Packing halls still stack many cartons by hand, which is slow and hard on backs. Our buyer runs several such lines, does its own repairs and wants a palletizing robot arm, delivered with its stand and a carton gripper. The arm takes cartons from a conveyor, stacks them on pallets standing round it and fetches empty pallets. Larger grippers will follow, so the arm must carry more than one carton needs.

The load must hang level in every position, and a power cut must neither tilt nor drop it. The robot works three shifts in a fenced cell, at 5 to 40 °C, in cardboard dust. The buyer's fitters must be able to change any motor on site without taking the arm apart.

This is a middle-priced product, made at 300 a year. The maker is an ordinary machine builder with machining, sheet-metal, welding, gear-cutting, painting and assembly shops. It buys mouldings, castings, forgings, extrusions, drives and pneumatics from the trade.

| Need | Target or limit |
|---|---|
| Load at the tool face, gripper included | 160 kg |
| Radius, turning axis to tool centre | at least 2.5 m, from a pallet deck at 0.15 m to the top of a 1.8 m stack |
| Turning | full circle, 135°/s loaded |
| End stop for turning | ISO 10218-1: stops full load at full speed and reach |
| Cartons | 280 to 370 mm wide, 440 long, 270 high, up to 25 kg |
| Empty pallets | EUR, 1,200 × 800 mm |
| Repeatability | ±1 mm |
| Floor area | 1.7 × 1.5 m |
| Mass, complete | 2,600 kg |
| Tool face | ISO 9409-1-125-6-M10 |
| Supply | 400 V three-phase, 8 kW; air at 6 bar |

---

**From the stack to the arm**

The hard corner is 2.5 m out. There the base of a 270 mm carton has to travel from 0.15 m to 1.53 m above the floor, and I want another 0.2 m to lift it clear. A gantry would do this easily, but its posts would stand outside a 5 m circle and the floor limit is 1.7 × 1.5 m. So it is a jointed arm on a stand.

The load must stay level. With the tool axis 225 mm ahead of the wrist pivot, 160 kg tips the wrist with 160 × 9.81 × 0.225 = 353 N m. A powered tilt axis would hold that all day, put another motor and reducer (13 + 11 kg) at the arm's end, and depend on a brake in a power cut. Two levelling rods, coupled by a rocker at the elbow, do it with no power. That leaves four driven axes: waist, shoulder, elbow and flange.

I set the shoulder 188 mm out from the waist axis, the lower arm at 950 mm and the forearm at 1,600 mm. The shoulder swings ±70°. The controller keeps the elbow's crank within 65° of square to the lower arm, so that no linkage folds. The greatest radius is then 188 + 950 sin 70° + 1,600 cos 12° + 225 = 2,871 mm. Two equal arms of 1,275 mm also reach, but the longer lower arm takes the shoulder's holding torque above 5 kN m, which is more than its drive gives.

The shoulder axis lies 900 mm above the base's face, and the stand adds 700 mm. At 2.5 m the carton's base then moves between floor level and 2.04 m. Without the stand it would stop at 1.34 m, too low for the last layer.

**Holding the arm up**

I estimate 360 kg hanging on the elbow, payload included, and 160 kg for the lower arm. At 70° the shoulder holds 360 × 9.81 × 0.893 + 160 × 9.81 × 0.42 = 3.8 kN m. A 27 N m motor through 192:1 at 85 % gives 4.4 kN m.

An elbow drive at the elbow would add 89 kg there, or 780 N m, and the shoulder has only 600 to spare. So both drives face each other in the turret, and the elbow's drive works through a 390 mm crank and a rod. With the crank 65° off square the rod's lever is 165 mm. A 3.9 kN m load makes 24 kN in it, about 9 MPa on its 2,700 mm².

That 3.9 kN m is the level forearm with wrist and payload. Two flame-cut steel plates on the crank, 77 kg each at 0.68 m, take back 1.0 kN m and leave the drive 2.9 of its 4.4. A spring balancer is lighter, but it is a wearing part under load for the buyer's fitters. Full balance would need some 430 kg more plate and break the mass limit.

Shoulder, elbow and waist share one motor type, so one spare serves all three. At 120 and 130°/s the first two turn at 3,840 and 4,160 rpm, under their 4,500. The flange has an 8 N m motor and 57:1, for 385 N m. Peak torques (11 kN m at shoulder and elbow) lie well above the reducers' rated 4.9 kN m, so their start-stop allowance must be confirmed in the order, or the controller caps them.

**A full circle and a hard stop**

A hollow cycloidal reducer carries the turret on its own bearings and lets the cables rise through the middle. Gears of 27 and 93 teeth put the motor beside the tube and make 129:1 in all. The waist gets 2.9 kN m rated and 8 kN m peak, which the controller caps at 6.5, and 135°/s needs 2,890 rpm. The gears are hobbed and case-hardened but not ground. Their 0.2 mm of play comes to about 0.17 mm at full reach.

A fixed stop cannot allow ±180°, because lug, stop and stopping distance all use up angle. So the turret's lug pushes a sliding dog, which meets a buffer at the end of the turn. The stretched arm has an inertia of about 2,230 kg m², of which 160 × 2.87² = 1,320 is payload. At 2.36 rad/s that is 6.2 kJ, and the motor adds 0.3. A honeycomb buffer crushing at 80 kN over 84 mm takes 6.7 kJ. It works once. The stop housing then slides out to the rear with the turret in place.

**Iron, plate and aluminium**

At 300 a year, patterns pay for the hollow shapes. Base and turret are grey iron, for stiffness at low cost. Arms, crank, rocker and two of the rods are ductile iron, because they see reversing loads. The lower arm is a box with 16 mm walls and the forearm one with 10 mm walls. All are sand cast with draft and machined pads, the hollow ones with cores. The stand is flat plate, so it is welded, and its four seats are milled level afterwards. Its sides spread by 12° to a foot of 1,480 × 1,280 mm.

Each kilogram at the wrist costs the elbow 16 N m, so the wrist housing is cast aluminium. The main passive pivots run on opposed taper rollers with shimmed preload, because play there goes straight to the tool. The rod ends have sealed double-row taper rollers. The lower levelling rod is bent to pass over the shoulder motor; a straight one would hit it at 70° forward.

**Holding a carton and a pallet**

Suction cups dislike dust and loose lids, so I clamp the sides. One jaw is fixed and one slides on two rails, driven by a 50 mm cylinder. At 6 bar it grips with 990 N. With a friction of 0.5 the two pads hold 990 N, against 245 N for 25 kg. Valves with two coils stay where they are in a power cut, and a non-return inlet keeps the air in. The price is room: the fixed jaw and its pad take 10 mm beside the carton, the moving ones 14 mm plus the opening.

Four folding hooks reach into the pallet's fork openings. A crossed link makes both pairs turn together, so the pallet cannot swing between them.

**Lines, assembly and service**

The cables are anchored in the base, make a 1.2 m loop and rise through the waist tube, so ±180° twists them by 150° a metre. Wrist lines run inside both arms, with bows at the joints. A conduit outside the wrist feeds the gripper.

Base, reducer and turret go together first on an open stand, since the turret's screws enter from below. Then come the side reducers, crank and lower arm, motors, forearm, rocker, drive rod, counterweights, wrist, levelling rods and gripper. The side motors come off outward and the wrist motor upward. The waist motor lifts out between the cheeks with the lower arm upright and the crank at 50°; both hubs are cut away for it. The waist reducer itself can only be changed with the turret lifted off.

**Against the brief**

Three changes named below are not yet in the model that follows, and they hold up its release: a longer, softer end stop, rod locks on the gripper's cylinders, and locking pins for shoulder and elbow.

- Load, 160 kg: the rated torques hold it in every position. In motion it is to be tested: by estimate the lower arm's root sees ±110 MPa at the waist's peak torque, against a fatigue limit near 135. Until it is proved, the controller caps the waist at 6.5 kN m: 89 MPa, for slower starts.
- Radius and stack: met, 2.87 m at most; at 2.5 m the carton's base goes from the floor to 2.04 m.
- Turning: full circle met, with ±180°; 135°/s met, at 2,890 of the motor's 4,500 rpm.
- End stop: not met yet. The margin is 6.7 kJ against 6.5, and 80 kN is what the buffer is ordered to; a motor still pushing with its full 8 kN m, which a failed controller doesn't cap, at the dog's 0.348 m adds 23 kN × 84 mm = 1.9 kJ. Buffers and housing must grow for a longer, softer crush, and the turret's lug to keep hold of the dog, all to be worked out, tested and checked on the lower arm's root: 80 kN brakes the turret with 28 kN m, by the estimate above 385 MPa there, past the yield of common ductile iron.
- Cartons: widths met, 250 to 415 mm over four jaw positions. Grip on 25 kg is to be tested on real card.
- EUR pallets: the hooks fit. Open, their toes stand over 0.9 m apart, for a pallet 0.8 m wide, and the two of a pair, 482 mm apart, meet the two openings in its long side. They should be carried gently, at about 0.3 g, until tested.
- Level and held without power: the rods meet the first. The second is not met yet. The shoulder's brake must hold 3,800 / 192 = 20 N m, and the motor's order names no brake torque, so that has to go in. The grip stays shut but lives on trapped air, and how long it holds is to be tested. A spring-applied rod lock on the clamp cylinder must take over when the air fails, at the price of length, and be tested on card that gives way. The hooks need one too, as a pallet's weight pushes them open. The longer cylinders, their mounts and the air that releases the locks have to be worked out.
- Repeatability, ±1 mm: to be tested.
- Floor area: met, 1.48 × 1.28 m.
- Mass: 2,330 kg by estimate, 270 under the limit. The three changes come on top, so it has to be added up again with them, and weighed.
- Tool face: met, six M10 on a 125 mm circle round an 80 mm recess.
- Supply: voltage and air met. The 8 kW holds only as a mean over the cycle, to be measured.
- Motor changes: met at waist and flange, not yet at shoulder and elbow. There the arm must be slung before a motor comes off, as the motor takes its brake along. A locking pin between turret and hub, kept over one of the motor's screws, must hold each of these axes too; its size has to be worked out.
- Three shifts, 5 to 40 °C, cardboard dust: not shown. Pivots and reducers have lip seals, but the life of bearings and reducers and the motors' heating at 40 °C must be worked out for the buyer's cycle, and the orders for motors and valves must name a protection class.
- Price: not costed. Castings, drives and shop hours have to be priced before release.

Two weak spots remain. The shoulder and elbow buffers need 35 mm to take their 1.9 kJ, and other parts touch sooner, so from full speed the brakes must take a share. That share is still to be worked out before release; if it is too much for them, the parts that touch need more clearance. The gripper's conduit allows the flange only −250° to −30°. Nothing mechanical enforces that, so the controller's limits for this tool are set there, for jogging too.

design.py (build123d, millimetres) builds the pieces and their assembly, and ends with product, the parts list, where each made piece names the folder of its shop programs. Its other words: bodies: what moves as one, the first standing still; joins: how the copies of a body hold; joints: a tree, each at 0 in the pose drawn; stops: copies that meet at the end of a range; loops: pins that close a linkage; couples: gears, screws, belts and cables; followers: pushed along until they touch; cables: drawn only; order: each copy with the way it comes from, and how far; show: about six seconds of the product at work; stands: false if it is held, hung or bolted down; mounted: what a wall, door or bench holds; pushed: stays until it is moved on; yearly: how many are made in a year; spec: the ratings, loads, sizes and flows of such a product; drives: what moves each axis; tools: tool points with their payload; unit: two parts of one bought reducer or screw. Part 1 of 5:

FILE: design.py
import math
from collections import defaultdict, namedtuple
from functools import cache
from types import SimpleNamespace as Sizes

from build123d import *


def polar(radius, angle):
    return radius * math.cos(math.radians(angle)), radius * math.sin(math.radians(angle))


def ring(diameter, count, first=0, about=(0, 0)):
    """Points evenly spaced on a circle."""
    return [(about[0] + x, about[1] + y) for x, y in (polar(diameter / 2, first + 360 * k / count) for k in range(count))]


def grid(xs, ys):
    return [(x, y) for x in xs for y in ys]


# ---------------------------------------------------------------- axes and pose
SHOULDER = (188, 900)  # out from the waist axis, up from the base face
LOWER_ARM, FOREARM = 950, 1600  # pivot to pivot
CRANK, TAIL_DROP = 390, 7  # crank and tail; the tail lies 7 degrees under the forearm's line
LUG = 235  # turret lug and rear leg of the rocker, level
HORN = (200, 250)  # upper leg of the rocker, and horn of the wrist
FLANGE_OUT, FLANGE_DOWN = 225, 190  # tool face from the wrist pivot
WAIST_POSE, SHOULDER_POSE, ELBOW_POSE, FLANGE_POSE = 47, -12, 8, -35  # shoulder from upright, elbow as the crank from level
WAIST_RANGE, SHOULDER_RANGE, ELBOW_RANGE, FLANGE_RANGE = (-180, 180), (-70, 70), (-28, 85), (-360, 360)
TAIL = polar(CRANK, 180 + TAIL_DROP)

# ---------------------------------------------------------------- shop sizes
DRAFT = 1.1
FIT = 0.04  # comes off pilots and sliding seats
PLAY = 0.16  # added to the large milled seats of the bought reducers
PIN_PLAY = 0.05  # comes off the head of a diamond pin beside a pilot: its hole may then lie 0.09 nearer or further out
TIGHT = 0.03  # comes off the seats of pressed bearings, N7
LEAD = 0.8  # lead-in of bored seats
EDGE_BREAK, TORCH_CHAMFER = 0.3, 1.5  # on cut edges that a hand meets; the larger one on plasma- and flame-cut plate
# Edges that neither a chamfer mill nor the tumbler reaches are fettled or brushed by hand before the coat.
CORNER = 12  # of milled pockets
PITCH = {3: 0.5, 4: 0.7, 5: 0.8, 6: 1, 8: 1.25, 10: 1.5, 12: 1.75, 16: 2, 20: 2.5}
CLEAR = {3: 3.4, 4: 4.5, 5: 5.5, 6: 6.6, 8: 9, 10: 11, 12: 13.5, 16: 17.5, 20: 22}
HEAD = {3: 5.5, 4: 7, 5: 8.5, 6: 10, 8: 13, 10: 16, 12: 18, 16: 24, 20: 30}  # ISO 4762
SINK = {4: 8, 5: 10, 6: 11, 8: 15, 10: 18, 12: 20, 16: 26}

# ---------------------------------------------------------------- bought drives
BIG_MOTOR = Sizes(side=155, pilot=130, holes=ring(165, 4, 45), screw=10, flange=14, shaft=28, reach=58, length=260, cover=92, hood=155, key=(8, 7, 40), keyway=4, angled=False)  # 27 N m
WRIST_MOTOR = Sizes(side=130, pilot=110, holes=ring(145, 4, 45), screw=8, flange=12, shaft=22, reach=55, length=255, cover=97, hood=112, key=(6, 6, 32), keyway=3.5, angled=True)  # 8 N m
WAIST_GEAR = Sizes(case=450, flange=570, thick=25, holes=ring(530, 24, 7.5), carrier=380, top=105, shaft=126, bore=80, shaft_top=123, ratio=37.34,
                   bolts=ring(344, 16, 11.25), dowel=[polar(172, 90)], o_ring=365, low=-40, foot=-48, cover_taps=ring(424, 12, 15), gear_taps=ring(103, 6))  # hollow, size 500
WAIST_COVER = Sizes(d=446, thick=10, pilot=WAIST_GEAR.carrier + 2, o_ring=390, drain=[(-165, 0)])  # the floor of the waist's grease room
ARM_GEAR = Sizes(case=320, flange=370, seat=75, thick=30, start=10, end=120, holes=ring(345, 24, 7.5), screw=12, carrier=250, bolts=ring(200, 12, 15),
                 dowel=[(70, 0)], taps=ring(290, 8, 22.5), o_ring=225, shaft=46, motor=150, ratio=192)  # size 500
WRIST_GEAR = Sizes(case=150, flange=190, seat=25, thick=15, start=8, end=85, holes=ring(170, 12, 15), screw=8, carrier=120, bolts=ring(104, 6, 15),
                   dowel=[polar(48, 105)], shaft=36, motor=175, ratio=57)  # size 40
MODULE, PINION_TEETH, CENTRE_TEETH, BACKLASH = 2, 27, 93, 0.1  # first stage of the waist
PINION_FACE, PINION_HUB, CENTRE_FACE = 28, 46, 24
WAIST_MOTOR_OUT, WAIST_MOTOR_TURN = MODULE * (PINION_TEETH + CENTRE_TEETH) / 2, -90  # its plugs look to the back
GEAR_FACE = 125  # output faces of shoulder and elbow from the middle plane
PILOT = 5  # depth of the recesses that centre on a carrier
BOLT_WELL, SPRING_WASHER = 19, 2  # counterbores of the carriers' M16 screws, and the hardened washers in them
END_PLAY = 2  # at the end of a motor's shaft, and of its input gear
GAUGE_PIN = 10  # with an axis at zero, this pin passes from a reamed hole in one link into its mate in the next

# ---------------------------------------------------------------- pivots
TAPER = Sizes(bore=55, outer=100, width=22.75, cone=21, cup=18, shoulder=64, cage=6)  # ISO 355, 30211
SEAL = Sizes(shaft=70, outer=90, width=10)  # DIN 3760
CAP = Sizes(d=136, thick=10, spigot=8, holes=ring(118, 6))  # spigot: with its shim
SHIM = 1  # picked at assembly to set the bearings' preload
HUB, EAR_IN, EAR_OUT = 75, 90, 135  # half widths of a forearm hub and of the forks round it
ROCKER_IN, ROCKER_OUT = 150, 245  # faces of the rocker's hub
SHAFT_HEAD = Sizes(d=112, thick=12, holes=ring(92, 4, 45))
LOCK_NUT = Sizes(thread=50, pitch=1.5, d=70, face=61, thick=11, ring=(62, 3))  # DIN 981 KM10, on a DIN 988 support ring at the elbow
CONE_FRONT = CAP.spigot + TAPER.width - TAPER.cone  # from a hub's face to the inner ring
BIG_END = Sizes(bore=40, outer=80, width=45, eye=116, wide=56, lip=70, gap=21.5, collar=50, head=4, pilot=18, screw=16, long=90, seat=45, cap=112, lid=9, holes=ring(96, 4, 45), lid_screw=6)
SMALL_END = Sizes(bore=25, outer=52, width=37, eye=84, wide=46, lip=45, gap=12, foot=(48, 6), collar=32, head=3, pilot=14, screw=10, long=60, seat=28, cap=82, lid=8, holes=ring(67, 4, 45), lid_screw=5)
SLOT, FORK_SEAT, FORK_OUT = 42, 44, 90  # half widths of the forks that hold the drive rod
FORK_PAD, LUG_PAD = 90, 84
GOOSENECK_SEAT = 284  # faces of the lug and of the rocker's rear boss
HORN_SEAT = 124
ROCKER_SEAT = HORN_SEAT + 2 * SMALL_END.gap + SMALL_END.width
UPPER_TUBE = Sizes(d=38, wall=3, start=36)

# ---------------------------------------------------------------- pedestal and base
PEDESTAL = Sizes(long=1060, wide=860, back=25, top=30, foot=20, wall=10, slope=12, rim=70,
                 high=700, seats=2, hole=120, manhole=(480, 340))
BASE_HIGH, BASE_TOP, BASE_WALL, BASE_DECK, BASE_TAPER, PAD_HIGH, FOOT_HIGH = 285, 280, 18, 34, 3, 90, 12
BASE_HALF = [(-412, 245, -402, 235, 24), (-225, 245, -213, 235, 10), (-200, 400, -193, 345, 24), (245, 400, 248, 345, 24), (305, 98, 295, 88, 10), (414, 98, 400, 88, 30)]  # x, y below; x, y on top; radius
BASE_PADS = [((275, 412), (125, 180)), ((-340, -190), (298, 353))]  # from x to x, from y to y
BASE_BOLTS = grid((336, 381), (-145, 145)) + grid((-305, -257), (-318, 318))
BASE_DOWELS = [(-281, -335), (-281, 335)]
SERVICE = Sizes(out=416, along=0, up=145, wide=260, high=200, window=(210, 150), holes=grid((-118, 0, 118), (-88, 88)))  # at the back
CONNECTORS = Sizes(out=249, along=-312, up=192, wide=150, high=150, window=(116, 100), holes=grid((-64, 64), (-64, 64)))  # at the side
PANEL_THICK, PANEL_CORNER, WINDOW_CORNER = 4, 12, 10
GASKET, GASKET_SET = 2, 1.6  # free and squeezed
# The waist's drag stop: the turret's lug pushes the dog to either buffer. The stretched arm with 160 kg at 135 deg/s brings 6.2 kJ, and the motor 0.3 more;
# a buffer crushes at a steady 80 kN over 84 mm, 6.7 kJ, and is then changed. With the dog's friction, finger and lug bear 100 kN.
DOG = Sizes(at=(-348, 0), foot=(70, 62), high=45.5, finger=(40, 36), crown=50, corner=6, root=2, top=93, travel=77, play=0.5, buffer=(60, 44, 126), plate=6, squeeze=84)
DOG_HOUSING = Sizes(long=506, wide=106, high=60, corner=22, relief=18, seat=BASE_TOP + 1, pad=(444, 102, 6), holes=grid((-205, -140, 140, 205), (-41, 41)), dowels=grid((-172, 172), (-41,)), dowel=12, m6=0.015, dowel_deep=20)
WAIST_ZERO = (375, 0)  # gauge holes in the turret's lug and the base's nose
ANCHOR = Sizes(at=(-280, 20), level=115, union=55, bend=95, holes=grid((-50,), (-20, 20)))  # the harness is fixed here after a loop round the inside of the base
EARTH_AT = (-340, -90)  # under the base's deck, behind the service plate
PLUGS, PLUG_HOLES, PLUG_WINDOW = [(-35, 0), (35, 0)], grid((-16, 16), (-51.5, 51.5)), (35, 82)  # heavy-duty housings, size 16 B
# Contacts (x, y, diameter), the half that has the pins, and the coding pin: neither plug enters the other's socket
POWER_INSERT = Sizes(contacts=[(*at, 4) for at in grid((-10, 0, 10), (-7.5, 7.5, 22.5))] + [(*at, 2.5) for at in grid((-8, 0, 8), (-26, -19))], pins="socket", code=(13.5, 39))
SIGNAL_INSERT = Sizes(contacts=[(5 * i - 7.5, 6 * k - 27, 1.6) for i, k in grid(range(4), range(10))], pins="plug", code=(-13.5, 39))
BUTTONS = [(-45 + 30 * k, 52) for k in range(4)]  # brake release
BOARD = Sizes(at=(-40, -25), long=110, wide=84, thick=1.6, lift=12, holes=grid((-50, 50), (-37, 37)))
BOARD_PLUGS = Sizes(supply=(38, 22), release=(38, 6), brakes=(38, -10), buttons=(0, -30), battery=(-38, 22))
BATTERY_AT, BATTERY_HOLES = (70, -25), [(0, -32), (0, 32)]
REGULATOR_AT, REGULATOR_PAD = (80, 565), (60, 40, 25)
AIR_INLET = (330, -165)  # on the near side of the pedestal, from the middle of its upper edge
ZONE_SENSOR = Sizes(at=(-110, -312), long=118, side=40, holes=grid((-10, 50), (-15, 15)), cable=(20, 8))

# ---------------------------------------------------------------- turret, heights from the base face
SKIRT = [(322, 345), (322, 383), (262, 398), (246, 416), (232, 424), (232, 500), (246, 520)]  # radius, height
HOLLOW = WAIST_GEAR.case + 12
NECK_BORE, DECK, MOTOR_SEAT, GEAR_ROOM, FLOOR = 424, 445, 462, 434, 538
GEAR_ROOF, MOTOR_PAD = 228, 75  # over the centre gear; half width of the waist motor's seat
CARRIER_TOP = BASE_HIGH + WAIST_GEAR.top
CHEEK_IN, CHEEK_OUT, CHEEK_WALL, RING_R, RECESS_R = 175, 280, 20, 222, 192
LIFT_EYE, LIFT_HOLE = (SHOULDER[0] + 170, SHOULDER[1] + 184), 36
CHEEK = [(-92, 535, 30), (262, 535, 30), (350, 595, -60), (*SHOULDER, RING_R), (*LIFT_EYE, 41), (*SHOULDER, RING_R), (SHOULDER[0] - LUG, SHOULDER[1], 58)]
STOP_LUG = Sizes(out=455, half=30, low=350, high=376, flare=12)  # its flanks spread from the tip to a root 120 wide
CABLE_HOLE, CABLE_HOLE_D = (222, 622), 32
CABLE_WINDOW, CORE_WINDOW = [(*CABLE_HOLE, 20), (188, 596, 30)], (-25, 715, 35)  # in each cheek's inner wall: x, z and radius
FRONT_WALL = Sizes(inside=255, top=610, root=60)  # root: its fillet to each cheek
CHEEK_ROOT, CHEEK_CORNER = 25, 8  # fillets of the inner wall: to the floor, and inside the cheek
HEEL, HEEL_D = [(-175, 505, 10), (-85, 505, 10), (-85, 780, 10)], 470  # a gusset from each cheek's back to the top of the neck, and the round that bounds it
STOP = Sizes(at=250, half=30, past=0.5, out=225, face=90, horn=28, root=110)  # a lug in each cheek, its two buffers, and two horns on each hub
BUFFER = Sizes(long=110, wide=50, high=80, plate=10, holes=[(-35, 0), (35, 0)])  # takes 1.9 kJ in 35 mm; the loaded arm rests on it with 3 MPa
CHEEK_TAP = (-58, 720)  # M16 for lifting gear
CHEEK_PAD = Sizes(high=3, outline=(135, 246, 598, 646, 20), taps=grid((155, 183), CABLE_HOLE[1:]), boss=(14, 596), boss_r=17, over=(14, 632))  # round the cable hole; holes for the user's fittings
MOTOR_WAY = Sizes(under=18, elbow=50)  # both hubs are cut away so that the waist motor lifts out with the lower arm upright and the elbow at that angle
TUBE = Sizes(d=76, land=75, bore=68, collar=80, long=242, seal=95, circle=24)
WAIST_WAYS = {198: 14, 90: 14, -90: 14, 162: 8, 126: 8, -126: 8, -54: 11, -18: 8, 18: 9, 54: 12}  # angle in the tube: diameter of the cable
CHEEK_WAYS = [(-5, 14), (8, 8)]  # place in the cheek's grommet, diameter of the cable
HARNESS = Sizes(window=(620, -48, 0), pad=-130, hub=(96, 0, 162), arm=(815, 0, 40), boss=-134, forearm=(45, 170, 0), inner=(1275, 41, -16), clip=(105, 28), gate=(125, -42))  # x, y, slant of its clips
ARM_LINES = [(-6, -5, 11), (6, -6, 8), (-6, 6, 9), (5, 5, 12)]  # motor, encoder and tool cable, air hose: place in the bundle, diameter
CLIP = Sizes(sleeve=32, grip=0.4, long=36, insert=16, loop=(32, 20), foot=(20, 3))  # grip: by so much it is tighter than the sleeve and than each line
HARNESS_POST_AT, POST_CLIP = (-54, -68), (-46, 750, 225)  # on the waist motor's pad; x, z and slant of its clip
HARNESS_WAY = Sizes(heading=125, deep=75)  # the rim of the lower arm's hub is cut back on this side, clear of the harness at every shoulder angle

# ---------------------------------------------------------------- links: X along the link, Z toward the shoulder motor
ARM_PARTING, ARM_WALL, ARM_EDGE, ARM_HUB_R, ARM_HUB_IN, HUB_WALL, CUP_R, ARM_EAR_R = 80, 16, 28, 152, 28, 40, 122, 76
ARM_ROWS = [(50, -132, 100, 36, 118), (150, -166, 58, 33, 122), (250, -162, 46, -5, 127), (350, -146, 68, -55, 127), (450, -130, 90, -102, 125),
            (550, -116, 98, -118, 122), (650, -104, 102, -122, 122), (750, -93, 112, -129, 129), (850, -80, 112, -131, 131), (950, -62, 62, -131, 131)]  # x, y0, y1, z0, z1
ARM_CROTCH = [(840, -160), (1070, -160), (1070, 170), (470, 170), (500, 12), (700, 12), (840, -25)]  # a wall under it closes the box
CROTCH_EDGE = 11
ARM_ROOT = Sizes(heading=-18, wall=150, taper=300, gate=64, corner=8)  # a wall with a gate for the harness closes the box at the hub, whose plate tapers into the box's side
LINK_BUFFERS = Sizes(x=595, y=24, z=63)  # in the arm's back: the crank's nose and the forearm's tail meet them before the parallelogram closes
ARM_PLUG = (830, -35, 28)  # x, y, radius of a round boss
ARM_BOSSES, ARM_BOSS_TOP = [(268, -5), (268, -118)], 135  # M16 for lifting gear
FOREARM_HALF, FOREARM_WALL, FOREARM_EDGE, FOREARM_HUB_R = 70, 10, 16, 72
FOREARM_SIDE = [(*TAIL, 58), (-215, -165, -130), (-110, -90, -50), (0, 0, 77), (175, 5, -90), (915, -135, -250), (FOREARM, 0, 75), (975, 146, 122), (-165, 220, 27), (-345, 88, -72)]  # centre, radius
WINDOWS, WINDOW = [(380, 186, 1), (845, 195, 1), (1400, 66, -16)], (122, 56)  # x, y, slant; long, high
FACET, FACET_SLOPE = [(870, 265), (1020, 128), (1490, 116)], 6  # the sides lean in above this crease
MOTOR_NOTCH = (1275, 1430, 54)  # in the forearm's back, for the wrist motor with the elbow's lower buffer squeezed: from x, to x, half width
CRANK_PLATE = [(-CRANK, 0, 62), (-497, 102, -50), (-610, 100, 58), (-685, 25, 38), (-588, -50, 35)]
WEIGHT_PAD = [(-572, 42, 29), (-685, 25, 29), (-588, -50, 26)]
CRANK_SIDE, WEIGHT_SEAT, WEIGHT_THICK = 80, 84, 180
WEIGHT_SIDE = [(-588, -132, 12), (-515, 30, 20), (-515, 80, 20), (-700, 125, 60), (-870, 108, 30), (-893, 42, 30), (-750, -25, 150)]
WEIGHT_BOLTS = [(-588, -50), (-570, 45), (-680, 25)]
ROD_HALF, GOOSENECK_HALF = 24, 18
DRIVE_ROD_WAIST, ROD_FLUTE = 36, Sizes(start=170, half=19, deep=9)
ROCKER_MID, ROCKER_HALF = 210, 21
ROCKER_SIDE = [(-LUG, 0, 47), (-125, -120, -82), (0, 0, 78), (*HORN, 38), (-250, 300, -250)]
ROCKER_WINDOW = [(-8, 100, 9), (52, 84, 9), (82, 148, 9)]
WRIST_BODY = [(103, -115), (106, -95), (122, -65), (122, 14)]  # radius, height from the wrist pivot
WRIST_TOP, WRIST_PAD, WRIST_DECK = 20, 174, 25  # the motor's seat
WRIST_SIDE, WRIST_EAR_R, WRIST_BOSS, WRIST_BOSS_R = 120, 60, (FLANGE_OUT, -12), 80
WRIST_COVER = Sizes(d=100, thick=7, spigot=8, bore=44, holes=ring(82, 12, 15))
WRIST_POCKET = Sizes(outline=(102, 140, -18, 26, 6), deep=10)  # in the near side, behind the round boss
BRACKET_HOLES = [(285, -5), (315, -5)]
CONDUIT_AT, CONDUIT_HOLES = (305, 92, 300), [(-22, 0), (22, 0)]
TOOL_FLANGE = Sizes(d=160, thick=35, recess=80, deep=8, holes=ring(125, 6, 30), dowel=[(62.5, 0)])  # ISO 9409-1-125-6-M10

# ---------------------------------------------------------------- gripper, from the middle of the tool face
ADAPTER, ADAPTER_HOLES = (250, 290, 20), grid((-105, 105), (-125, 125))
BEAM = Sizes(long=660, wide=40, high=80, y=125, z=-60)  # slotted profile, slot 8
END_PLATE = Sizes(thick=15, top=-12, low=-335, half=220, narrow=150)
SIDE_BAR = Sizes(long=1050, high=60, thick=15, z=-222)
DECK_PLATE = Sizes(thick=12, bolts=(-180, 0, 180))
CARTON = Sizes(left=-140, right=180, long=440, high=270, top=-396)
JAW = Sizes(long=440, thick=6, stout=10, pad=4, corner=6, leg=100, fixed=228, moving=165, grip=135)
RAIL = Sizes(x=-140, y=150, long=240, high=30, holes=[(-90 + 60 * k, 0) for k in range(4)], taps=grid((-18, 18), (-16, 16)))  # size 20
POST = Sizes(x=-90, thick=20, wide=60, high=102, room=6)  # room: in the deck's window, at both ends of the stroke and beside it
CLAMP = Sizes(z=-298, face=-13, holes=grid((-23.25, 23.25), (-23.25, 23.25)), foot=(15, 90, 75), stroke=100, out=30)  # ISO 15552, 50 x 100
CLAMP_RANGE = (-CLAMP.out, CLAMP.stroke - CLAMP.out)  # the cylinder's own cushioned ends stop the jaw
FIXED_JAW_HOLES = grid((125,), (-190, -70, 70, 190))
JAW_ROWS = [(x, 0) for x in (-40, -20, 0, 25)]  # the pads span 290 to 390 as drawn, 250 to 415 over all rows
HOOK = Sizes(x=495, long=468, toe=58, thick=8, lever=70, lever_angle=42, droop=6, shaft=20, flats=16, shoulder=237, anchor=(168, -207), post=22, stand=25)
HOOK_LINK = Sizes(d=16, eye=28, shank=48, gap=26)  # crossed, on the far side; its eyes set the length
VALVE_PLATE = Sizes(x=-228, long=195, wide=290, thick=6, holes=grid((-70, 70), (-125, 125)), valves=(18, -50), conduit=(-68, 50))
VALVE_HOLES, SENSOR_HOLES = grid((-64, 64), (-22, 22)), [(-14, 0), (14, 0)]
TOP_SENSOR, LOW_SENSOR, GRIP_REGULATOR = (-70, -45), (-185, -278), (10, -30)  # y, z on an end plate


# ---------------------------------------------------------------- ways of drawing
Cut = namedtuple("Cut", "kind at way d depth through pitch")


def holes(kind, face, points, d, depth, through=False, pitch=None):
    """Holes into a face. kind: drill, tap, ream, sink (flat counterbore) or seat (bored, with a lead-in)."""
    return [Cut(kind, face.from_local_coords((x, y, 0)), -face.z_dir, d, depth, through, pitch or PITCH.get(d)) for x, y in points]


def machine(cuts):
    """Takes a list of holes out of the part that is being built."""
    for kinds in (("seat",), ("sink",), ("drill", "tap", "ream")):
        tools = []
        for cut in (c for c in cuts if c.kind in kinds):
            r = cut.d / 2
            side = [(r + LEAD, 0), (r, LEAD)] if cut.kind == "seat" else [(r, 0)]
            side.append((r, cut.depth))
            if cut.kind == "tap" and not cut.through:
                side += [(r - cut.pitch / 2, cut.depth), (r - cut.pitch / 2, cut.depth + 3 * cut.pitch)]
            section = Face(Wire.make_polygon([(x, 0, z) for x, z in [(0, 0), *side, (0, side[-1][1])]]))
            tools.append(Plane(cut.at, z_dir=cut.way) * Solid.revolve(section, 360, Axis.Z))
        if tools:
            add(tools, mode=Mode.SUBTRACT)


def blend(casting, shapes, radius):
    """Adds bosses to the casting that is being built, with a fillet where they meet it."""
    add(shapes)
    fillet(casting.edges(Select.NEW), radius)


def above(z, x=0, y=0):
    return Plane((x, y, z), (1, 0, 0), (0, 0, 1))


def below(z, x=0, y=0):
    """A face that looks down: its y runs the other way."""
    return Plane((x, y, z), (1, 0, 0), (0, 0, -1))


def rim(x, y, z, radius, heading):
    """A face that touches a round, upright about (x, y), and looks out along that heading."""
    return Plane(Vector(x, y, z) + Vector(polar(radius, heading)), (0, 0, 1), (*polar(1, heading), 0))


def grease_port(face, depth):
    return holes("tap", face, CENTRE, 10, depth, True, 1)


def flipped(points):
    return [(x, -y) for x, y in points]


def shifted(points, *places):
    return [(x + u, y + v) for u, v in places for x, y in points]


def belt(wheels):
    """The outline that a belt takes anticlockwise round circles (x, y, radius); a negative radius is a hollow."""
    runs = []
    for (x0, y0, r0), (x1, y1, r1) in zip(wheels, wheels[1:] + wheels[:1]):
        heading = math.atan2(y1 - y0, x1 - x0) - math.asin((r1 - r0) / math.hypot(x1 - x0, y1 - y0))
        out = Vector(math.sin(heading), -math.cos(heading))
        runs.append((Vector(x0, y0) + out * r0, Vector(x1, y1) + out * r1))
    edges = []
    for (a, b), (c, _) in zip(runs, runs[1:] + runs[:1]):
        edges += [Edge.make_line(a, b), Edge.make_tangent_arc(b, b - a, c)]
    return Face(Wire(edges))


def rounded(corners):
    """A polygon (x, y, corner radius), anticlockwise, as the circles of a belt."""
    wheels = []
    for before, (x, y, r), after in zip(corners[-1:] + corners[:-1], corners, corners[1:] + corners[:1]):
        a, b = ((Vector(p[0], p[1]) - Vector(x, y)).normalized() for p in (before, after))
        centre = Vector(x, y) + (a + b).normalized() * (r / math.sin(math.acos(a.dot(b)) / 2))
        wheels.append((centre.X, centre.Y, math.copysign(r, b.cross(a).Z)))
    return wheels


def inset(wheels, by):
    return [(x, y, r - by) for x, y, r in wheels]


def oblong(x0, x1, y0, y1, r):
    return belt(rounded([(x0, y0, r), (x1, y0, r), (x1, y1, r), (x0, y1, r)]))


def disc(x, y, r):
    return Face(Wire.make_circle(r, above(0, x, y)))


def prism(outline, z0, z1):
    return Solid.extrude(Pos(0, 0, z0) * outline, (0, 0, z1 - z0))


def drafted(outline, z0, z1, edge=0, draft=DRAFT):
    """The outline at z0, drawn with draft to z1, where its edge is rounded."""
    with BuildPart() as half:
        extrude(outline, abs(z1 - z0), dir=(0, 0, 1), taper=draft)
        if edge:
            fillet(half.faces().sort_by(Axis.Z)[-1].edges(), edge)
    solid = half.solid() if z1 > z0 else half.solid().mirror(Plane.XY)
    return Pos(0, 0, z0) * solid


def slab(outline, z0, z1, parting=0, edge=0):
    """A cast plate or boss: widest at the parting, with draft to both faces."""
    return drafted(outline, parting, z1, edge).fuse(drafted(outline, parting, z0, edge))


def waisted(outline, z0, z1, parting, draft=3):
    """An opening that the two halves of the sand leave; the outline is its mouth."""
    reach = max(z1 - parting, parting - z0)
    return drafted(outline, parting - reach, parting, draft=draft).fuse(drafted(outline, parting + reach, parting, draft=draft))


def spun(section):
    """A section (radius, z) turned about Z."""
    return Solid.revolve(Face(Wire.make_polygon([(r, 0, z) for r, z in section])), 360, Axis.Z)


def rod(d, z0, z1, x=0, y=0):
    return Solid.make_cylinder(d / 2, z1 - z0, above(z0, x, y))


def contour(steps, sign):
    """Steps (diameter, from z, to z) as points (radius, z), with a chamfer on every edge that stands out. sign: 1 outside, -1 in a bore."""
    points = []
    for k, (d, z0, z1) in enumerate(steps):
        lead = 0 if d == 0 else 0.5 if d < 45 else 1
        first = k == 0 or sign * (d - steps[k - 1][0]) > 2 * lead
        last = k == len(steps) - 1 or sign * (d - steps[k + 1][0]) > 2 * lead
        points += [(d / 2 - sign * lead, z0), (d / 2, z0 + lead)] if first and lead else [(d / 2, z0)]
        points += [(d / 2, z1 - lead), (d / 2 - sign * lead, z1)] if last and lead else [(d / 2, z1)]
    return points


Turned = namedtuple("Turned", "outside inside cuts", defaults=[()])


def turned(shape):
    with BuildPart() as part:
        with BuildSketch(Plane.XZ):
            Polygon(*contour(shape.outside, 1), *contour(shape.inside, -1)[::-1], align=None)
        revolve(axis=Axis.Z)
        machine(shape.cuts)
    return part.part


def plate(outline, thick, cuts=()):
    with BuildPart() as part:
        extrude(outline, thick, dir=(0, 0, 1))
        machine(cuts)
    return part.part


def rims(part):
    """The outer edges of both faces of a plate."""
    return [edge for face in part.faces().filter_by(Plane.XY) for edge in face.outer_wire().edges()]


def gear_outline(teeth):
    """Involute teeth of 20 degrees, the first on +X."""
    pitch_r = MODULE * teeth / 2
    base_r, root_r, tip_r = pitch_r * math.cos(math.radians(20)), pitch_r - 1.25 * MODULE, pitch_r + MODULE
    roll = lambda r: math.degrees(math.tan(math.acos(min(base_r / r, 1))) - math.acos(min(base_r / r, 1)))
    half = lambda r: 90 / teeth - math.degrees(BACKLASH / 2 / pitch_r) + roll(pitch_r) - roll(r)
    edges = []
    for k in range(teeth):
        at = lambda r, side, tooth=k: polar(r, 360 * tooth / teeth + side * half(r))
        edges += [Edge.make_three_point_arc(at(root_r, -1), at(pitch_r, -1), at(tip_r, -1)), Edge.make_three_point_arc(at(tip_r, -1), at(tip_r, 0), at(tip_r, 1)),
                  Edge.make_three_point_arc(at(tip_r, 1), at(pitch_r, 1), at(root_r, 1)), Edge.make_line(at(root_r, 1), at(root_r, -1, k + 1))]
    return Face(Wire(edges))


O_RING_SET = 2.3  # a 3 mm cord as squeezed
CENTRE = [(0, 0)]
NEAR, FAR = Plane.XZ, Plane((0, 0, 0), (1, 0, 0), (0, 1, 0))  # the two sides of turret and wrist; on FAR, y runs down


# ---------------------------------------------------------------- pedestal
SIDE_RISE = PEDESTAL.high - PEDESTAL.top - PEDESTAL.foot - PEDESTAL.wall * math.sin(math.radians(PEDESTAL.slope))
SIDE_SLANT = SIDE_RISE / math.cos(math.radians(PEDESTAL.slope))
SIDE_SPREAD = SIDE_RISE * math.tan(math.radians(PEDESTAL.slope))
WELD_LAND = 10
PEDESTAL_CUTS = (holes("tap", above(PEDESTAL.top, PEDESTAL.back), BASE_BOLTS, 20, PEDESTAL.top, True)
                 + holes("ream", above(PEDESTAL.top, PEDESTAL.back), BASE_DOWELS, 16, 20))


def pedestal_top_outline():
    return (oblong(-PEDESTAL.long / 2, PEDESTAL.long / 2, -PEDESTAL.wide / 2, PEDESTAL.wide / 2, 10) - disc(PEDESTAL.back, 0, PEDESTAL.hole / 2)).face()


def pedestal_side_outline(top):
    return Face(Wire.make_polygon([(-top / 2 - SIDE_SPREAD, -SIDE_SLANT), (top / 2 + SIDE_SPREAD, -SIDE_SLANT), (top / 2, 0), (-top / 2, 0)]))


LONG_SIDE = PEDESTAL.long - 2 * WELD_LAND
SHORT_SIDE = PEDESTAL.wide - 2 * WELD_LAND - 2 * PEDESTAL.wall / math.cos(math.radians(PEDESTAL.slope))


def pedestal_foot_outline():
    long, wide = (round(side + 2 * SIDE_SPREAD, -1) for side in (PEDESTAL.long, PEDESTAL.wide))
    with BuildSketch() as sketch:
        RectangleRounded(long + 2 * PEDESTAL.rim, wide + 2 * PEDESTAL.rim, 30)
        RectangleRounded(long - 2 * PEDESTAL.rim, wide - 2 * PEDESTAL.rim, 60, mode=Mode.SUBTRACT)
        with GridLocations((long + PEDESTAL.rim) / 3, wide + PEDESTAL.rim, 4, 2):
            Circle(15, mode=Mode.SUBTRACT)  # floor anchors M24
    return sketch.face()


def pedestal_seats():
    """Under the robot's feet, milled level in one set-up after welding."""
    return Pos(PEDESTAL.back, 0, PEDESTAL.top + PEDESTAL.seats) * Sketch(base_feet(6, CORNER))


def make_pedestal_top():
    with BuildPart() as top:
        extrude(pedestal_top_outline(), PEDESTAL.top + PEDESTAL.seats, dir=(0, 0, 1))
        chamfer(rims(top), TORCH_CHAMFER)
        extrude(pedestal_seats(), PEDESTAL.seats, dir=(0, 0, -1), mode=Mode.SUBTRACT)
        machine(PEDESTAL_CUTS)
    return top.part


AIR_CUTS = holes("tap", above(PEDESTAL.wall), [AIR_INLET], 20, PEDESTAL.wall, True, 1.5)


def make_pedestal_near_side():
    return plate(pedestal_side_outline(LONG_SIDE), PEDESTAL.wall, AIR_CUTS)


def pedestal_far_outline():
    return (pedestal_side_outline(LONG_SIDE) - Pos(0, -SIDE_SLANT / 2) * centred(*PEDESTAL.manhole, 120)).face()


def make_pedestal_far_side():  # its opening leads to the air line
    return plate(pedestal_far_outline(), PEDESTAL.wall)


def make_pedestal_end():
    return plate(pedestal_side_outline(SHORT_SIDE), PEDESTAL.wall)


def make_pedestal_foot():
    return plate(pedestal_foot_outline(), PEDESTAL.foot)


REGULATOR_HOLES = [(-20, 0), (20, 0)]
REGULATOR_CUTS = holes("tap", above(0), REGULATOR_HOLES, 6, 14)


def make_regulator_pad():  # a wedge that stands the regulator upright
    wide, high, deep = REGULATOR_PAD
    with BuildPart() as pad:
        Box(wide, high, 2 * deep, align=(Align.CENTER, Align.CENTER, Align.MAX))
        split(bisect_by=above(-deep).rotated((-PEDESTAL.slope, 0, 0)))
        machine(REGULATOR_CUTS)
    return pad.part


# ---------------------------------------------------------------- base
BASE_SEAT = WAIST_GEAR.flange + 6
SERVICE_FACE = Plane((-SERVICE.out, SERVICE.along, SERVICE.up), (0, -1, 0), (-1, 0, 0))
CONNECTOR_FACE = Plane((CONNECTORS.along, -CONNECTORS.out, CONNECTORS.up), (1, 0, 0), (0, -1, 0))
PANELS = [(SERVICE, SERVICE_FACE), (CONNECTORS, CONNECTOR_FACE)]
SENSOR_FACE, EARTH_FACE = above(BASE_TOP, *ZONE_SENSOR.at), below(BASE_HIGH - BASE_DECK, *EARTH_AT)
DOG_FACE = Plane((*DOG.at, DOG_HOUSING.seat), (0, 1, 0), (0, 0, 1))
ANCHOR_FACE = Plane((*ANCHOR.at, BASE_HIGH - BASE_DECK), (0, -1, 0), (0, 0, -1))
BASE_CUTS = Sizes(
    bolts=holes("drill", above(PAD_HIGH), BASE_BOLTS, CLEAR[20], PAD_HIGH, True),
    spots=holes("sink", above(PAD_HIGH), BASE_BOLTS, 42, 2),
    bore=holes("seat", above(BASE_HIGH), CENTRE, WAIST_GEAR.case + PLAY, BASE_DECK, True),
    ring=holes("tap", above(BASE_HIGH), WAIST_GEAR.holes, 12, BASE_DECK, True),
    small=[cut for panel, face in PANELS for cut in holes("tap", face, panel.holes, 6, 12)] + holes("tap", SENSOR_FACE, ZONE_SENSOR.holes, 5, 12)
    + holes("drill", SENSOR_FACE, [ZONE_SENSOR.cable], 12, BASE_DECK + BASE_TOP - BASE_HIGH, True),
    stop=holes("tap", DOG_FACE, DOG_HOUSING.holes[::2], 12, BASE_DECK + DOG_HOUSING.seat - BASE_HIGH, True) + holes("tap", DOG_FACE, DOG_HOUSING.holes[1::2], 12, 21)
    + holes("ream", DOG_FACE, DOG_HOUSING.dowels, DOG_HOUSING.dowel, DOG_HOUSING.dowel_deep),
    zero=holes("ream", above(BASE_TOP), [WAIST_ZERO], GAUGE_PIN, 15),
    under=holes("tap", EARTH_FACE, CENTRE, 6, 14) + holes("tap", ANCHOR_FACE, ANCHOR.holes, 8, 15),
    dowels=holes("ream", below(0), BASE_DOWELS, 16, 22))


def base_plan(z, wall=0):
    """The outline of the base at that height."""
    up = (z - FOOT_HIGH) / (BASE_TOP - FOOT_HIGH)
    half = [(x0 + (x1 - x0) * up, y0 + (y1 - y0) * up, r) for x0, y0, x1, y1, r in BASE_HALF]
    return Pos(0, 0, z) * belt(inset(rounded([(x, -y, r) for x, y, r in half] + half[::-1]), wall))


def base_feet(margin=0, corner=22):
    return [oblong(x0 - margin, x1 + margin, *sorted((side * (y0 - margin), side * (y1 + margin))), corner) for (x0, x1), (y0, y1) in BASE_PADS for side in (1, -1)]


def centred(wide, high, r):
    return oblong(-wide / 2, wide / 2, -high / 2, high / 2, r)


def base_body(stock=0):
    with BuildPart() as body:
        loft([base_plan(FOOT_HIGH), base_plan(BASE_TOP)], ruled=True)
        fillet(body.edges().group_by(Axis.Z)[-1], 9)
        add([drafted(oblong(*xs, -ys[1], ys[1], 22), FOOT_HIGH, PAD_HIGH, 6, BASE_TAPER) for xs, ys in BASE_PADS])
        add([drafted(foot, FOOT_HIGH, -stock, draft=BASE_TAPER) for foot in base_feet()])
        blend(body, drafted(disc(0, 0, BASE_SEAT / 2), BASE_TOP - 5, BASE_HIGH + stock, draft=BASE_TAPER), 3)
        add(DOG_FACE * drafted(centred(*DOG_HOUSING.pad), -14, stock, draft=2))
        add([face * prism(centred(panel.wide, panel.high, PANEL_CORNER), -45, 0) for panel, face in PANELS])
    return body.part


def base_room():
    rib = Face(Wire.make_polygon([(340, 30), (450, 30), (450, 270), (232, 270), (232, 200)]))
    with BuildPart() as room:
        loft([base_plan(-10, BASE_WALL), base_plan(BASE_HIGH - BASE_DECK, BASE_WALL)], ruled=True)
        add([Rot(0, 0, angle) * (Plane.XZ * prism(rib, -8, 8)) for angle in (60, 90, 120, 240, 270, 300)], mode=Mode.SUBTRACT)  # ribs under the reducer's seat
        add([prism(oblong(x0 + BASE_WALL + 4, x1 - BASE_WALL - 4, 1 - half, half - 1, 10), 0, PAD_HIGH - 28) for (x0, x1), (half, _) in BASE_PADS])
        add([face * prism(centred(*panel.window, WINDOW_CORNER), -70, 0) for panel, face in PANELS])
    return room.part


def make_base():
    with BuildPart() as base:
        add(base_body())
        add(base_room(), mode=Mode.SUBTRACT)
        machine(sum(vars(BASE_CUTS).values(), []))
    return base.part


def sunk(face, points, screw, thick):
    """Clearance holes with counterbores for cap screws."""
    return holes("drill", face, points, CLEAR[screw], thick, True) + holes("sink", face, points, SINK[screw], screw + 0.5)


DOG_ROOM, DOG_STROKE = DOG.foot[0] / 2 + DOG.travel + DOG.buffer[2], DOG.travel + DOG.squeeze
DOG_WIDE, DOG_DEEP = DOG.foot[1] + DOG.play, DOG.high + DOG.play
DOG_BUFFERS = [Plane((end * DOG_ROOM, 0, DOG_DEEP / 2), (0, 1, 0), (-end, 0, 0)) for end in (-1, 1)]
DOG_WALL = DOG_HOUSING.long / 2 - DOG_ROOM
DOG_RELIEFS = [(x * (DOG_ROOM - CORNER / 2), y * (DOG_WIDE - CORNER) / 2) for x, y in grid((-1, 1), (-1, 1))]  # for the corners of the buffers
DOG_HOUSING_CUTS = Sizes(bolts=sunk(above(DOG_HOUSING.high), DOG_HOUSING.holes, 12, DOG_HOUSING.high), reliefs=holes("sink", below(0), DOG_RELIEFS, DOG_HOUSING.relief, DOG_DEEP),
                         dowels=holes("ream", above(DOG_HOUSING.high), DOG_HOUSING.dowels, DOG_HOUSING.dowel, DOG_HOUSING.high, True),
                         ends=[cut for face in DOG_BUFFERS for cut in holes("drill", -face.offset(-DOG_WALL), CENTRE, CLEAR[6], DOG_WALL, True)])


def dog_housing_outline():
    return centred(DOG_HOUSING.long, DOG_HOUSING.wide, DOG_HOUSING.corner)


def dog_pocket():
    return centred(2 * DOG_ROOM, DOG_WIDE, CORNER)


def dog_slot():
    return Pos(0, 0, DOG_HOUSING.high) * centred(2 * DOG_STROKE + DOG.finger[0] + CORNER, DOG.finger[1] + 2 * DOG.root, CORNER)


def make_stop_housing():  # with its screws out and its dowels drawn upward, it slides off to the rear with dog and buffers
    with BuildPart() as housing:
        extrude(dog_housing_outline(), DOG_HOUSING.high, dir=(0, 0, 1))
        extrude(dog_pocket(), DOG_DEEP, dir=(0, 0, 1), mode=Mode.SUBTRACT)
        extrude(dog_slot(), DOG_HOUSING.high, dir=(0, 0, -1), mode=Mode.SUBTRACT)
        machine(sum(vars(DOG_HOUSING_CUTS).values(), []))
    return housing.part


def finger_outline():
    """Crowned on both sides that meet the turret's lug."""
    thick, wide = DOG.finger
    with BuildSketch() as sketch:
        Rectangle(2 * thick, wide)
        for side in (-1, 1):
            with Locations(Pos(side * (DOG.crown - thick / 2), 0) * Rot(0, 0, 90)):
                Circle(DOG.crown, mode=Mode.INTERSECT)
        fillet(sketch.vertices(), DOG.corner)
    return sketch.face()


def make_stop_dog():  # hardened and tempered to 36 HRC
    with BuildPart() as dog:
        Box(*DOG.foot, DOG.high, align=(Align.CENTER, Align.CENTER, Align.MIN))
        blend(dog, prism(finger_outline(), DOG.high / 2, DOG.top), DOG.root)
    return dog.part


CONNECTOR_CUTS = holes("tap", above(PANEL_THICK), shifted(PLUG_HOLES, *PLUGS), 4, PANEL_THICK, True)
SERVICE_CUTS = (holes("tap", above(PANEL_THICK), shifted(BATTERY_HOLES, BATTERY_AT), 4, PANEL_THICK, True)
                + holes("drill", above(PANEL_THICK), shifted(BOARD.holes, BOARD.at), CLEAR[3], PANEL_THICK, True)
                + holes("tap", above(PANEL_THICK), BUTTONS, 12, PANEL_THICK, True, 1))


def panel_outline(panel, windows=()):
    with BuildSketch() as sketch:
        RectangleRounded(panel.wide, panel.high, PANEL_CORNER)
        add([*windows, *[disc(*at, CLEAR[6] / 2) for at in panel.holes]], mode=Mode.SUBTRACT)
    return sketch.face()


def connector_outline():
    return panel_outline(CONNECTORS, [Pos(*at) * centred(*PLUG_WINDOW, 3) for at in PLUGS])


def gasket_outline(panel):
    return panel_outline(panel, [centred(*panel.window, WINDOW_CORNER)])


def make_connector_plate():
    return plate(connector_outline(), PANEL_THICK, CONNECTOR_CUTS)


def make_service_plate():
    return plate(panel_outline(SERVICE), PANEL_THICK, SERVICE_CUTS)


def make_connector_gasket():
    return plate(gasket_outline(CONNECTORS), GASKET)


def make_service_gasket():
    return plate(gasket_outline(SERVICE), GASKET)


def make_brake_board():
    with BuildPart() as board:
        with BuildSketch():
            Rectangle(BOARD.long, BOARD.wide)
            with Locations(BOARD.holes):
                Circle(1.6, mode=Mode.SUBTRACT)
        extrude(amount=BOARD.thick)
    return board.part


# ---------------------------------------------------------------- turret
WEB_FACE, SPOT_FACE = GEAR_FACE + ARM_GEAR.seat, 3
PAD_FACE, PAD_WALL = CHEEK_OUT + CHEEK_PAD.high, CHEEK_WALL + CHEEK_PAD.high
LUG_AT, LUG_BACK = (SHOULDER[0] - LUG, SHOULDER[1]), CHEEK_OUT - 46
STOP_SEATS = [Rot(0, 0, STOP.at + end * STOP.half) * Pos(STOP.out, -end * BUFFER.high) * Rot(-90 * end, 0, 0) for end in (-1, 1)]  # about the shoulder, Z out of the lug
STOPS = [Plane(NEAR.location * Pos(*SHOULDER, side * (STOP.face + BUFFER.wide / 2)) * seat) for side in (1, -1) for seat in STOP_SEATS]
WAIST_PORTS = ring(124, 2, 90)  # grease inlet and vent; the outlet is in the cover under the reducer
POST_FACE, POST_HOLES = Plane((*HARNESS_POST_AT, MOTOR_SEAT), (0, -1, 0), (0, 0, 1)), grid((-33,), (-8, 8))


def horn_places(lowest, highest):
    """The two horns of a hub whose link heads between those angles: X runs along the face that meets the buffer."""
    return [Rot(0, 0, STOP.at + STOP.half + STOP.past - lowest), Rot(0, 0, STOP.at - STOP.half - STOP.past - highest)]


ARM_HORNS, CRANK_HORNS = horn_places(90 - SHOULDER_RANGE[1], 90 - SHOULDER_RANGE[0]), horn_places(-ELBOW_RANGE[1], -ELBOW_RANGE[0])


def zero_hole(horns, heading=0):
    """Where the gauge pin enters the second horn, about the shoulder."""
    return [tuple((Rot(0, 0, heading) * horns[1] * Pos(RECESS_R + 13, -STOP.horn / 2)).position)[:2]]


def pin_seat(face, at, end, thread, through=False):
    """Bore for a rod end's pin, and the thread for its screw."""
    return holes("seat", face, [at], end.bore, end.pilot) + holes("tap", face.offset(-end.pilot), [at], end.screw, thread, through)


TURRET_CUTS = Sizes(
    under=holes("seat", below(CARRIER_TOP - PILOT), CENTRE, WAIST_GEAR.carrier + PLAY, PILOT),
    motor=holes("sink", above(MOTOR_SEAT, WAIST_MOTOR_OUT), CENTRE, BIG_MOTOR.pilot, MOTOR_SEAT - GEAR_ROOM),
    tube=holes("seat", above(MOTOR_SEAT), CENTRE, TUBE.d, MOTOR_SEAT - GEAR_ROOM, True),
    bolts=holes("tap", below(CARRIER_TOP), WAIST_GEAR.bolts, 16, 36),
    zero=[cut for face, points in ((NEAR, shifted(zero_hole(ARM_HORNS, 90), SHOULDER)), (FAR, flipped(shifted(zero_hole(CRANK_HORNS), SHOULDER))))
          for cut in holes("ream", face.offset(CHEEK_OUT), points, GAUGE_PIN, CHEEK_OUT - CHEEK_IN, True)]
    + holes("ream", below(STOP_LUG.low), [WAIST_ZERO], GAUGE_PIN, STOP_LUG.high - STOP_LUG.low, True),
    near=holes("seat", NEAR.offset(WEB_FACE), [SHOULDER], ARM_GEAR.case + PLAY, WEB_FACE - CHEEK_IN, True),
    far=holes("seat", FAR.offset(WEB_FACE), flipped([SHOULDER]), ARM_GEAR.case + PLAY, WEB_FACE - CHEEK_IN, True),
    floors=[cut for face, turn in ((FAR, flipped), (NEAR, list)) for cut in holes("sink", face.offset(WEB_FACE + SPOT_FACE), turn([SHOULDER]), ARM_GEAR.flange + 6, SPOT_FACE)],
    lug=pin_seat(NEAR.offset(GOOSENECK_SEAT), LUG_AT, BIG_END, GOOSENECK_SEAT - BIG_END.pilot - LUG_BACK, True),
    ways=[cut for face, turn in ((NEAR, list), (FAR, flipped)) for at, d, out in ((CABLE_HOLE, CABLE_HOLE_D, PAD_FACE), (LIFT_EYE, LIFT_HOLE, CHEEK_OUT))
          for cut in holes("drill", face.offset(out), turn([at]), d, 40, True)],
    taps=holes("tap", NEAR.offset(WEB_FACE), shifted(ARM_GEAR.holes, SHOULDER), 12, WEB_FACE - CHEEK_IN, True)
    + holes("tap", FAR.offset(WEB_FACE), flipped(shifted(ARM_GEAR.holes, SHOULDER)), 12, WEB_FACE - CHEEK_IN, True)
    + holes("tap", above(MOTOR_SEAT, WAIST_MOTOR_OUT), BIG_MOTOR.holes, 10, 17)
    + holes("tap", above(MOTOR_SEAT), WAIST_PORTS, 10, MOTOR_SEAT - GEAR_ROOM, True, 1)
    + [cut for face in STOPS for cut in holes("tap", face, BUFFER.holes, 8, 14)] + holes("tap", NEAR.offset(CHEEK_OUT), [CHEEK_TAP], 16, CHEEK_WALL, True)
    + holes("tap", NEAR.offset(PAD_FACE), [*CHEEK_PAD.taps, CHEEK_PAD.boss], 10, 13) + holes("tap", NEAR.offset(CHEEK_OUT), [CHEEK_PAD.over], 8, 10)
    + holes("tap", POST_FACE, POST_HOLES, 8, 17),
    pin=holes("ream", below(CARRIER_TOP), flipped(WAIST_GEAR.dowel), 10, 12))


def turret_outline():
    return belt(CHEEK[:4] + CHEEK[6:])


def stop_lug():
    """Its flanks lean so that they push the dog straight along its housing as a buffer crushes."""
    lean, out = polar(1, STOP_LUG.flare)[::-1]
    with BuildPart() as lug:
        add(NEAR * slab(oblong(280, STOP_LUG.out, STOP_LUG.low, STOP_LUG.high, 8), -3 * STOP_LUG.half, 3 * STOP_LUG.half))
        for side in (1, -1):
            flank = Plane((STOP_LUG.out, side * STOP_LUG.half, 0), z_dir=(lean, side * out, 0))
            split(bisect_by=flank, keep=Keep.BOTTOM)
            fillet(lug.faces().filter_by(flank).edges(), 3)
    return lug.part

def turret_body(stock=0):
    with BuildPart() as body:
        add(NEAR * slab(turret_outline(), -CHEEK_OUT, CHEEK_OUT, edge=10))
        add(NEAR * slab(belt([(*LIFT_EYE, 41), (SHOULDER[0] + 120, SHOULDER[1] + 60, 86)]), 3 - CHEEK_OUT, CHEEK_OUT - 3, edge=6))
        add(NEAR * drafted(disc(*LUG_AT, LUG_PAD / 2), CHEEK_OUT - 20, GOOSENECK_SEAT + stock))
        with BuildSketch(Plane.XZ) as skirt:
            Polygon((0, SKIRT[0][1]), *SKIRT, (0, SKIRT[-1][1]), align=None)
            fillet(skirt.vertices().sort_by(Axis.Y)[2:-2], 12)
        revolve(axis=Axis.Z)
        add(NEAR * slab(belt(rounded(HEEL)), -CHEEK_OUT, CHEEK_OUT) & rod(HEEL_D, DECK, SHOULDER[1]))
        blend(body, stop_lug(), 4)
        pads = [(oblong(*CHEEK_PAD.outline), side) for side in (1, -1)] + [(disc(*CHEEK_PAD.boss, CHEEK_PAD.boss_r), 1)]
        blend(body, [NEAR * drafted(outline, side * (CHEEK_OUT - 1), side * PAD_FACE, draft=10) for outline, side in pads], 2.5)
        for way in (1, -1):
            add(NEAR * drafted(disc(*SHOULDER, RECESS_R + 3), way * (CHEEK_OUT + 10), way * (WEB_FACE + SPOT_FACE), draft=2), mode=Mode.SUBTRACT)
    return body.part


def turret_gap():
    """Between the cheeks: over the floor, and over the front wall."""
    with BuildPart() as gap:
        for floor, front, root in ((FLOOR, FRONT_WALL.inside, CHEEK_ROOT), (FRONT_WALL.top, 470, FRONT_WALL.root)):
            add(Plane.YZ * prism(oblong(-CHEEK_IN, CHEEK_IN, floor, 1200, root), -180, front))
            fillet(gap.faces().sort_by(Axis.X)[-1].edges(), 20)
    return gap.part


def turret_room(stock=0):
    """What the main core leaves: the gap between the cheeks and the insides of cheeks and neck. Each cheek is a closed box, whose inner wall stands on the deck."""
    x, z = SHOULDER
    lug = belt(rounded([(*tuple((seat * Pos(edge * (BUFFER.long / 2 + 4), 0)).position)[:2], 3) for seat, edges in zip(STOP_SEATS, ((-1, 1), (1, -1))) for edge in edges]))
    with BuildPart() as room:
        add(NEAR * prism(belt(rounded([(-96, FLOOR + 2, 14), (266, FLOOR + 2, 14), (266, 640, 30), (340, 790, 14), (-80, z - 50, 14)])), CHEEK_WALL - CHEEK_OUT, CHEEK_OUT - CHEEK_WALL))
        add(NEAR * prism(belt([(*LUG_AT, 36), (LUG_AT[0], z - 70, 30)]), -LUG_BACK, LUG_BACK))
        add(NEAR * prism((turret_outline() - [belt(CABLE_WINDOW), disc(*CORE_WINDOW)]).face(), -WEB_FACE, WEB_FACE), mode=Mode.SUBTRACT)
        add(NEAR * rod(190, 35 - CHEEK_OUT, CHEEK_OUT - 35, *LIFT_EYE))
        add(NEAR * rod(2 * RING_R - 12, -CHEEK_OUT, CHEEK_OUT, x, z), mode=Mode.SUBTRACT)
        add(turret_gap())
        add([NEAR * prism(Pos(x, z) * lug, side * STOP.face, side * CHEEK_OUT) for side in (1, -1)], mode=Mode.SUBTRACT)
        add(rod(NECK_BORE, DECK, FLOOR + CHEEK_ROOT + 5) & block(-NECK_BORE, NECK_BORE, -CHEEK_IN, CHEEK_IN, DECK, z))
        add([rod(GEAR_ROOF, DECK, MOTOR_SEAT - 6), prism(motor_pad_outline(), DECK, MOTOR_SEAT + stock)], mode=Mode.SUBTRACT)
        walls = room.faces().filter_by(Plane.XZ).filter_by(lambda face: math.isclose(abs(face.center().Y), WEB_FACE))
        fillet([edge for wall in walls for edge in wall.outer_wire().edges()], CHEEK_CORNER)
    return room.part


def motor_pad_outline():
    return oblong(-MOTOR_PAD, WAIST_MOTOR_OUT + MOTOR_PAD, -MOTOR_PAD, MOTOR_PAD, 30)


def turret_underside():
    """The hollow over the waist reducer, and the room of its gears."""
    with BuildPart() as room:
        add(rod(HOLLOW, SKIRT[0][1] - 10, CARRIER_TOP - PILOT))
        add(prism(belt([(0, 0, 101), (WAIST_MOTOR_OUT, 0, 33)]), SKIRT[0][1], GEAR_ROOM))
    return room.part


def make_turret():
    with BuildPart() as turret:
        add(turret_body())
        add([turret_room(), turret_underside()], mode=Mode.SUBTRACT)
        machine(sum(vars(TURRET_CUTS).values(), []))
    return turret.part


CABLE_TUBE = Turned([(TUBE.land, -TUBE.long, GEAR_ROOM - MOTOR_SEAT), (TUBE.d + 0.08, GEAR_ROOM - MOTOR_SEAT, 0), (TUBE.collar, 0, 4)], [(TUBE.bore, -TUBE.long, 4)])
PINION_LONG = BIG_MOTOR.reach - 3
PINION = Turned([(MODULE * (PINION_TEETH + 2), 0, PINION_FACE), (PINION_HUB, PINION_FACE, PINION_LONG)], [(BIG_MOTOR.shaft, 0, PINION_LONG)])
KEYWAY_TOP = BIG_MOTOR.shaft / 2 + 3.3  # DIN 6885
CENTRE_GEAR = Turned([(MODULE * (CENTRE_TEETH + 2), 0, CENTRE_FACE)], [(WAIST_GEAR.shaft, 0, 3), (WAIST_GEAR.bore, 3, CENTRE_FACE)],
                     holes("drill", above(CENTRE_FACE), WAIST_GEAR.gear_taps, CLEAR[8], CENTRE_FACE - 3, True) + holes("sink", above(CENTRE_FACE), WAIST_GEAR.gear_taps, SINK[8], 9))


def make_cable_tube():
    return turned(CABLE_TUBE)


COVER_SPIGOT, COVER_HOLE = WAIST_COVER.pilot - PLAY, TUBE.collar + 2
WAIST_COVER_CUTS = Sizes(seal=holes("seat", above(PILOT), CENTRE, TUBE.seal, SEAL.width), drain=holes("tap", above(PILOT), WAIST_COVER.drain, 10, WAIST_COVER.thick + PILOT, True, 1),
                         rim=holes("drill", above(0), WAIST_GEAR.cover_taps, CLEAR[8], WAIST_COVER.thick, True))


def waist_cover_outline():
    return (disc(0, 0, WAIST_COVER.d / 2) - disc(0, 0, COVER_HOLE / 2)).face()


def make_waist_cover():
    with BuildPart() as cover:
        extrude(waist_cover_outline(), WAIST_COVER.thick, dir=(0, 0, -1))
        add(band(COVER_HOLE, COVER_SPIGOT, 0, PILOT))
        chamfer(cover.edges().group_by(Axis.Z)[-1].sort_by(SortBy.RADIUS)[-1], LEAD)
        machine(sum(vars(WAIST_COVER_CUTS).values(), []))
    return cover.part


RETAINER = Turned([(40, 0, 4)], [(CLEAR[8], 0, 4)])


def make_pinion_retainer():
    return turned(RETAINER)


# Both waist gears are hobbed and case-hardened, with backlash for the quench; the shop grinds no flanks
def make_waist_pinion():
    with BuildPart() as pinion:
        add(turned(PINION))
        extrude(gear_outline(PINION_TEETH), PINION_LONG, mode=Mode.INTERSECT)
        Box(KEYWAY_TOP, BIG_MOTOR.key[0], PINION_LONG, align=(Align.MIN, Align.CENTER, Align.MIN), mode=Mode.SUBTRACT)
    return pinion.part


def make_centre_gear():
    with BuildPart() as gear:
        add(turned(CENTRE_GEAR))
        extrude(gear_outline(CENTRE_TEETH), CENTRE_FACE, mode=Mode.INTERSECT)
    return gear.part


PLATE_THICK = ARM_GEAR.motor - ARM_GEAR.end
PLATE_RIM, PLATE_BOSS, PLATE_SPIGOT = 25, 204, ARM_GEAR.carrier + 2 - PLAY / 2
PLATE_PORTS = ring(228, 2, 270)  # grease goes in below and comes out above
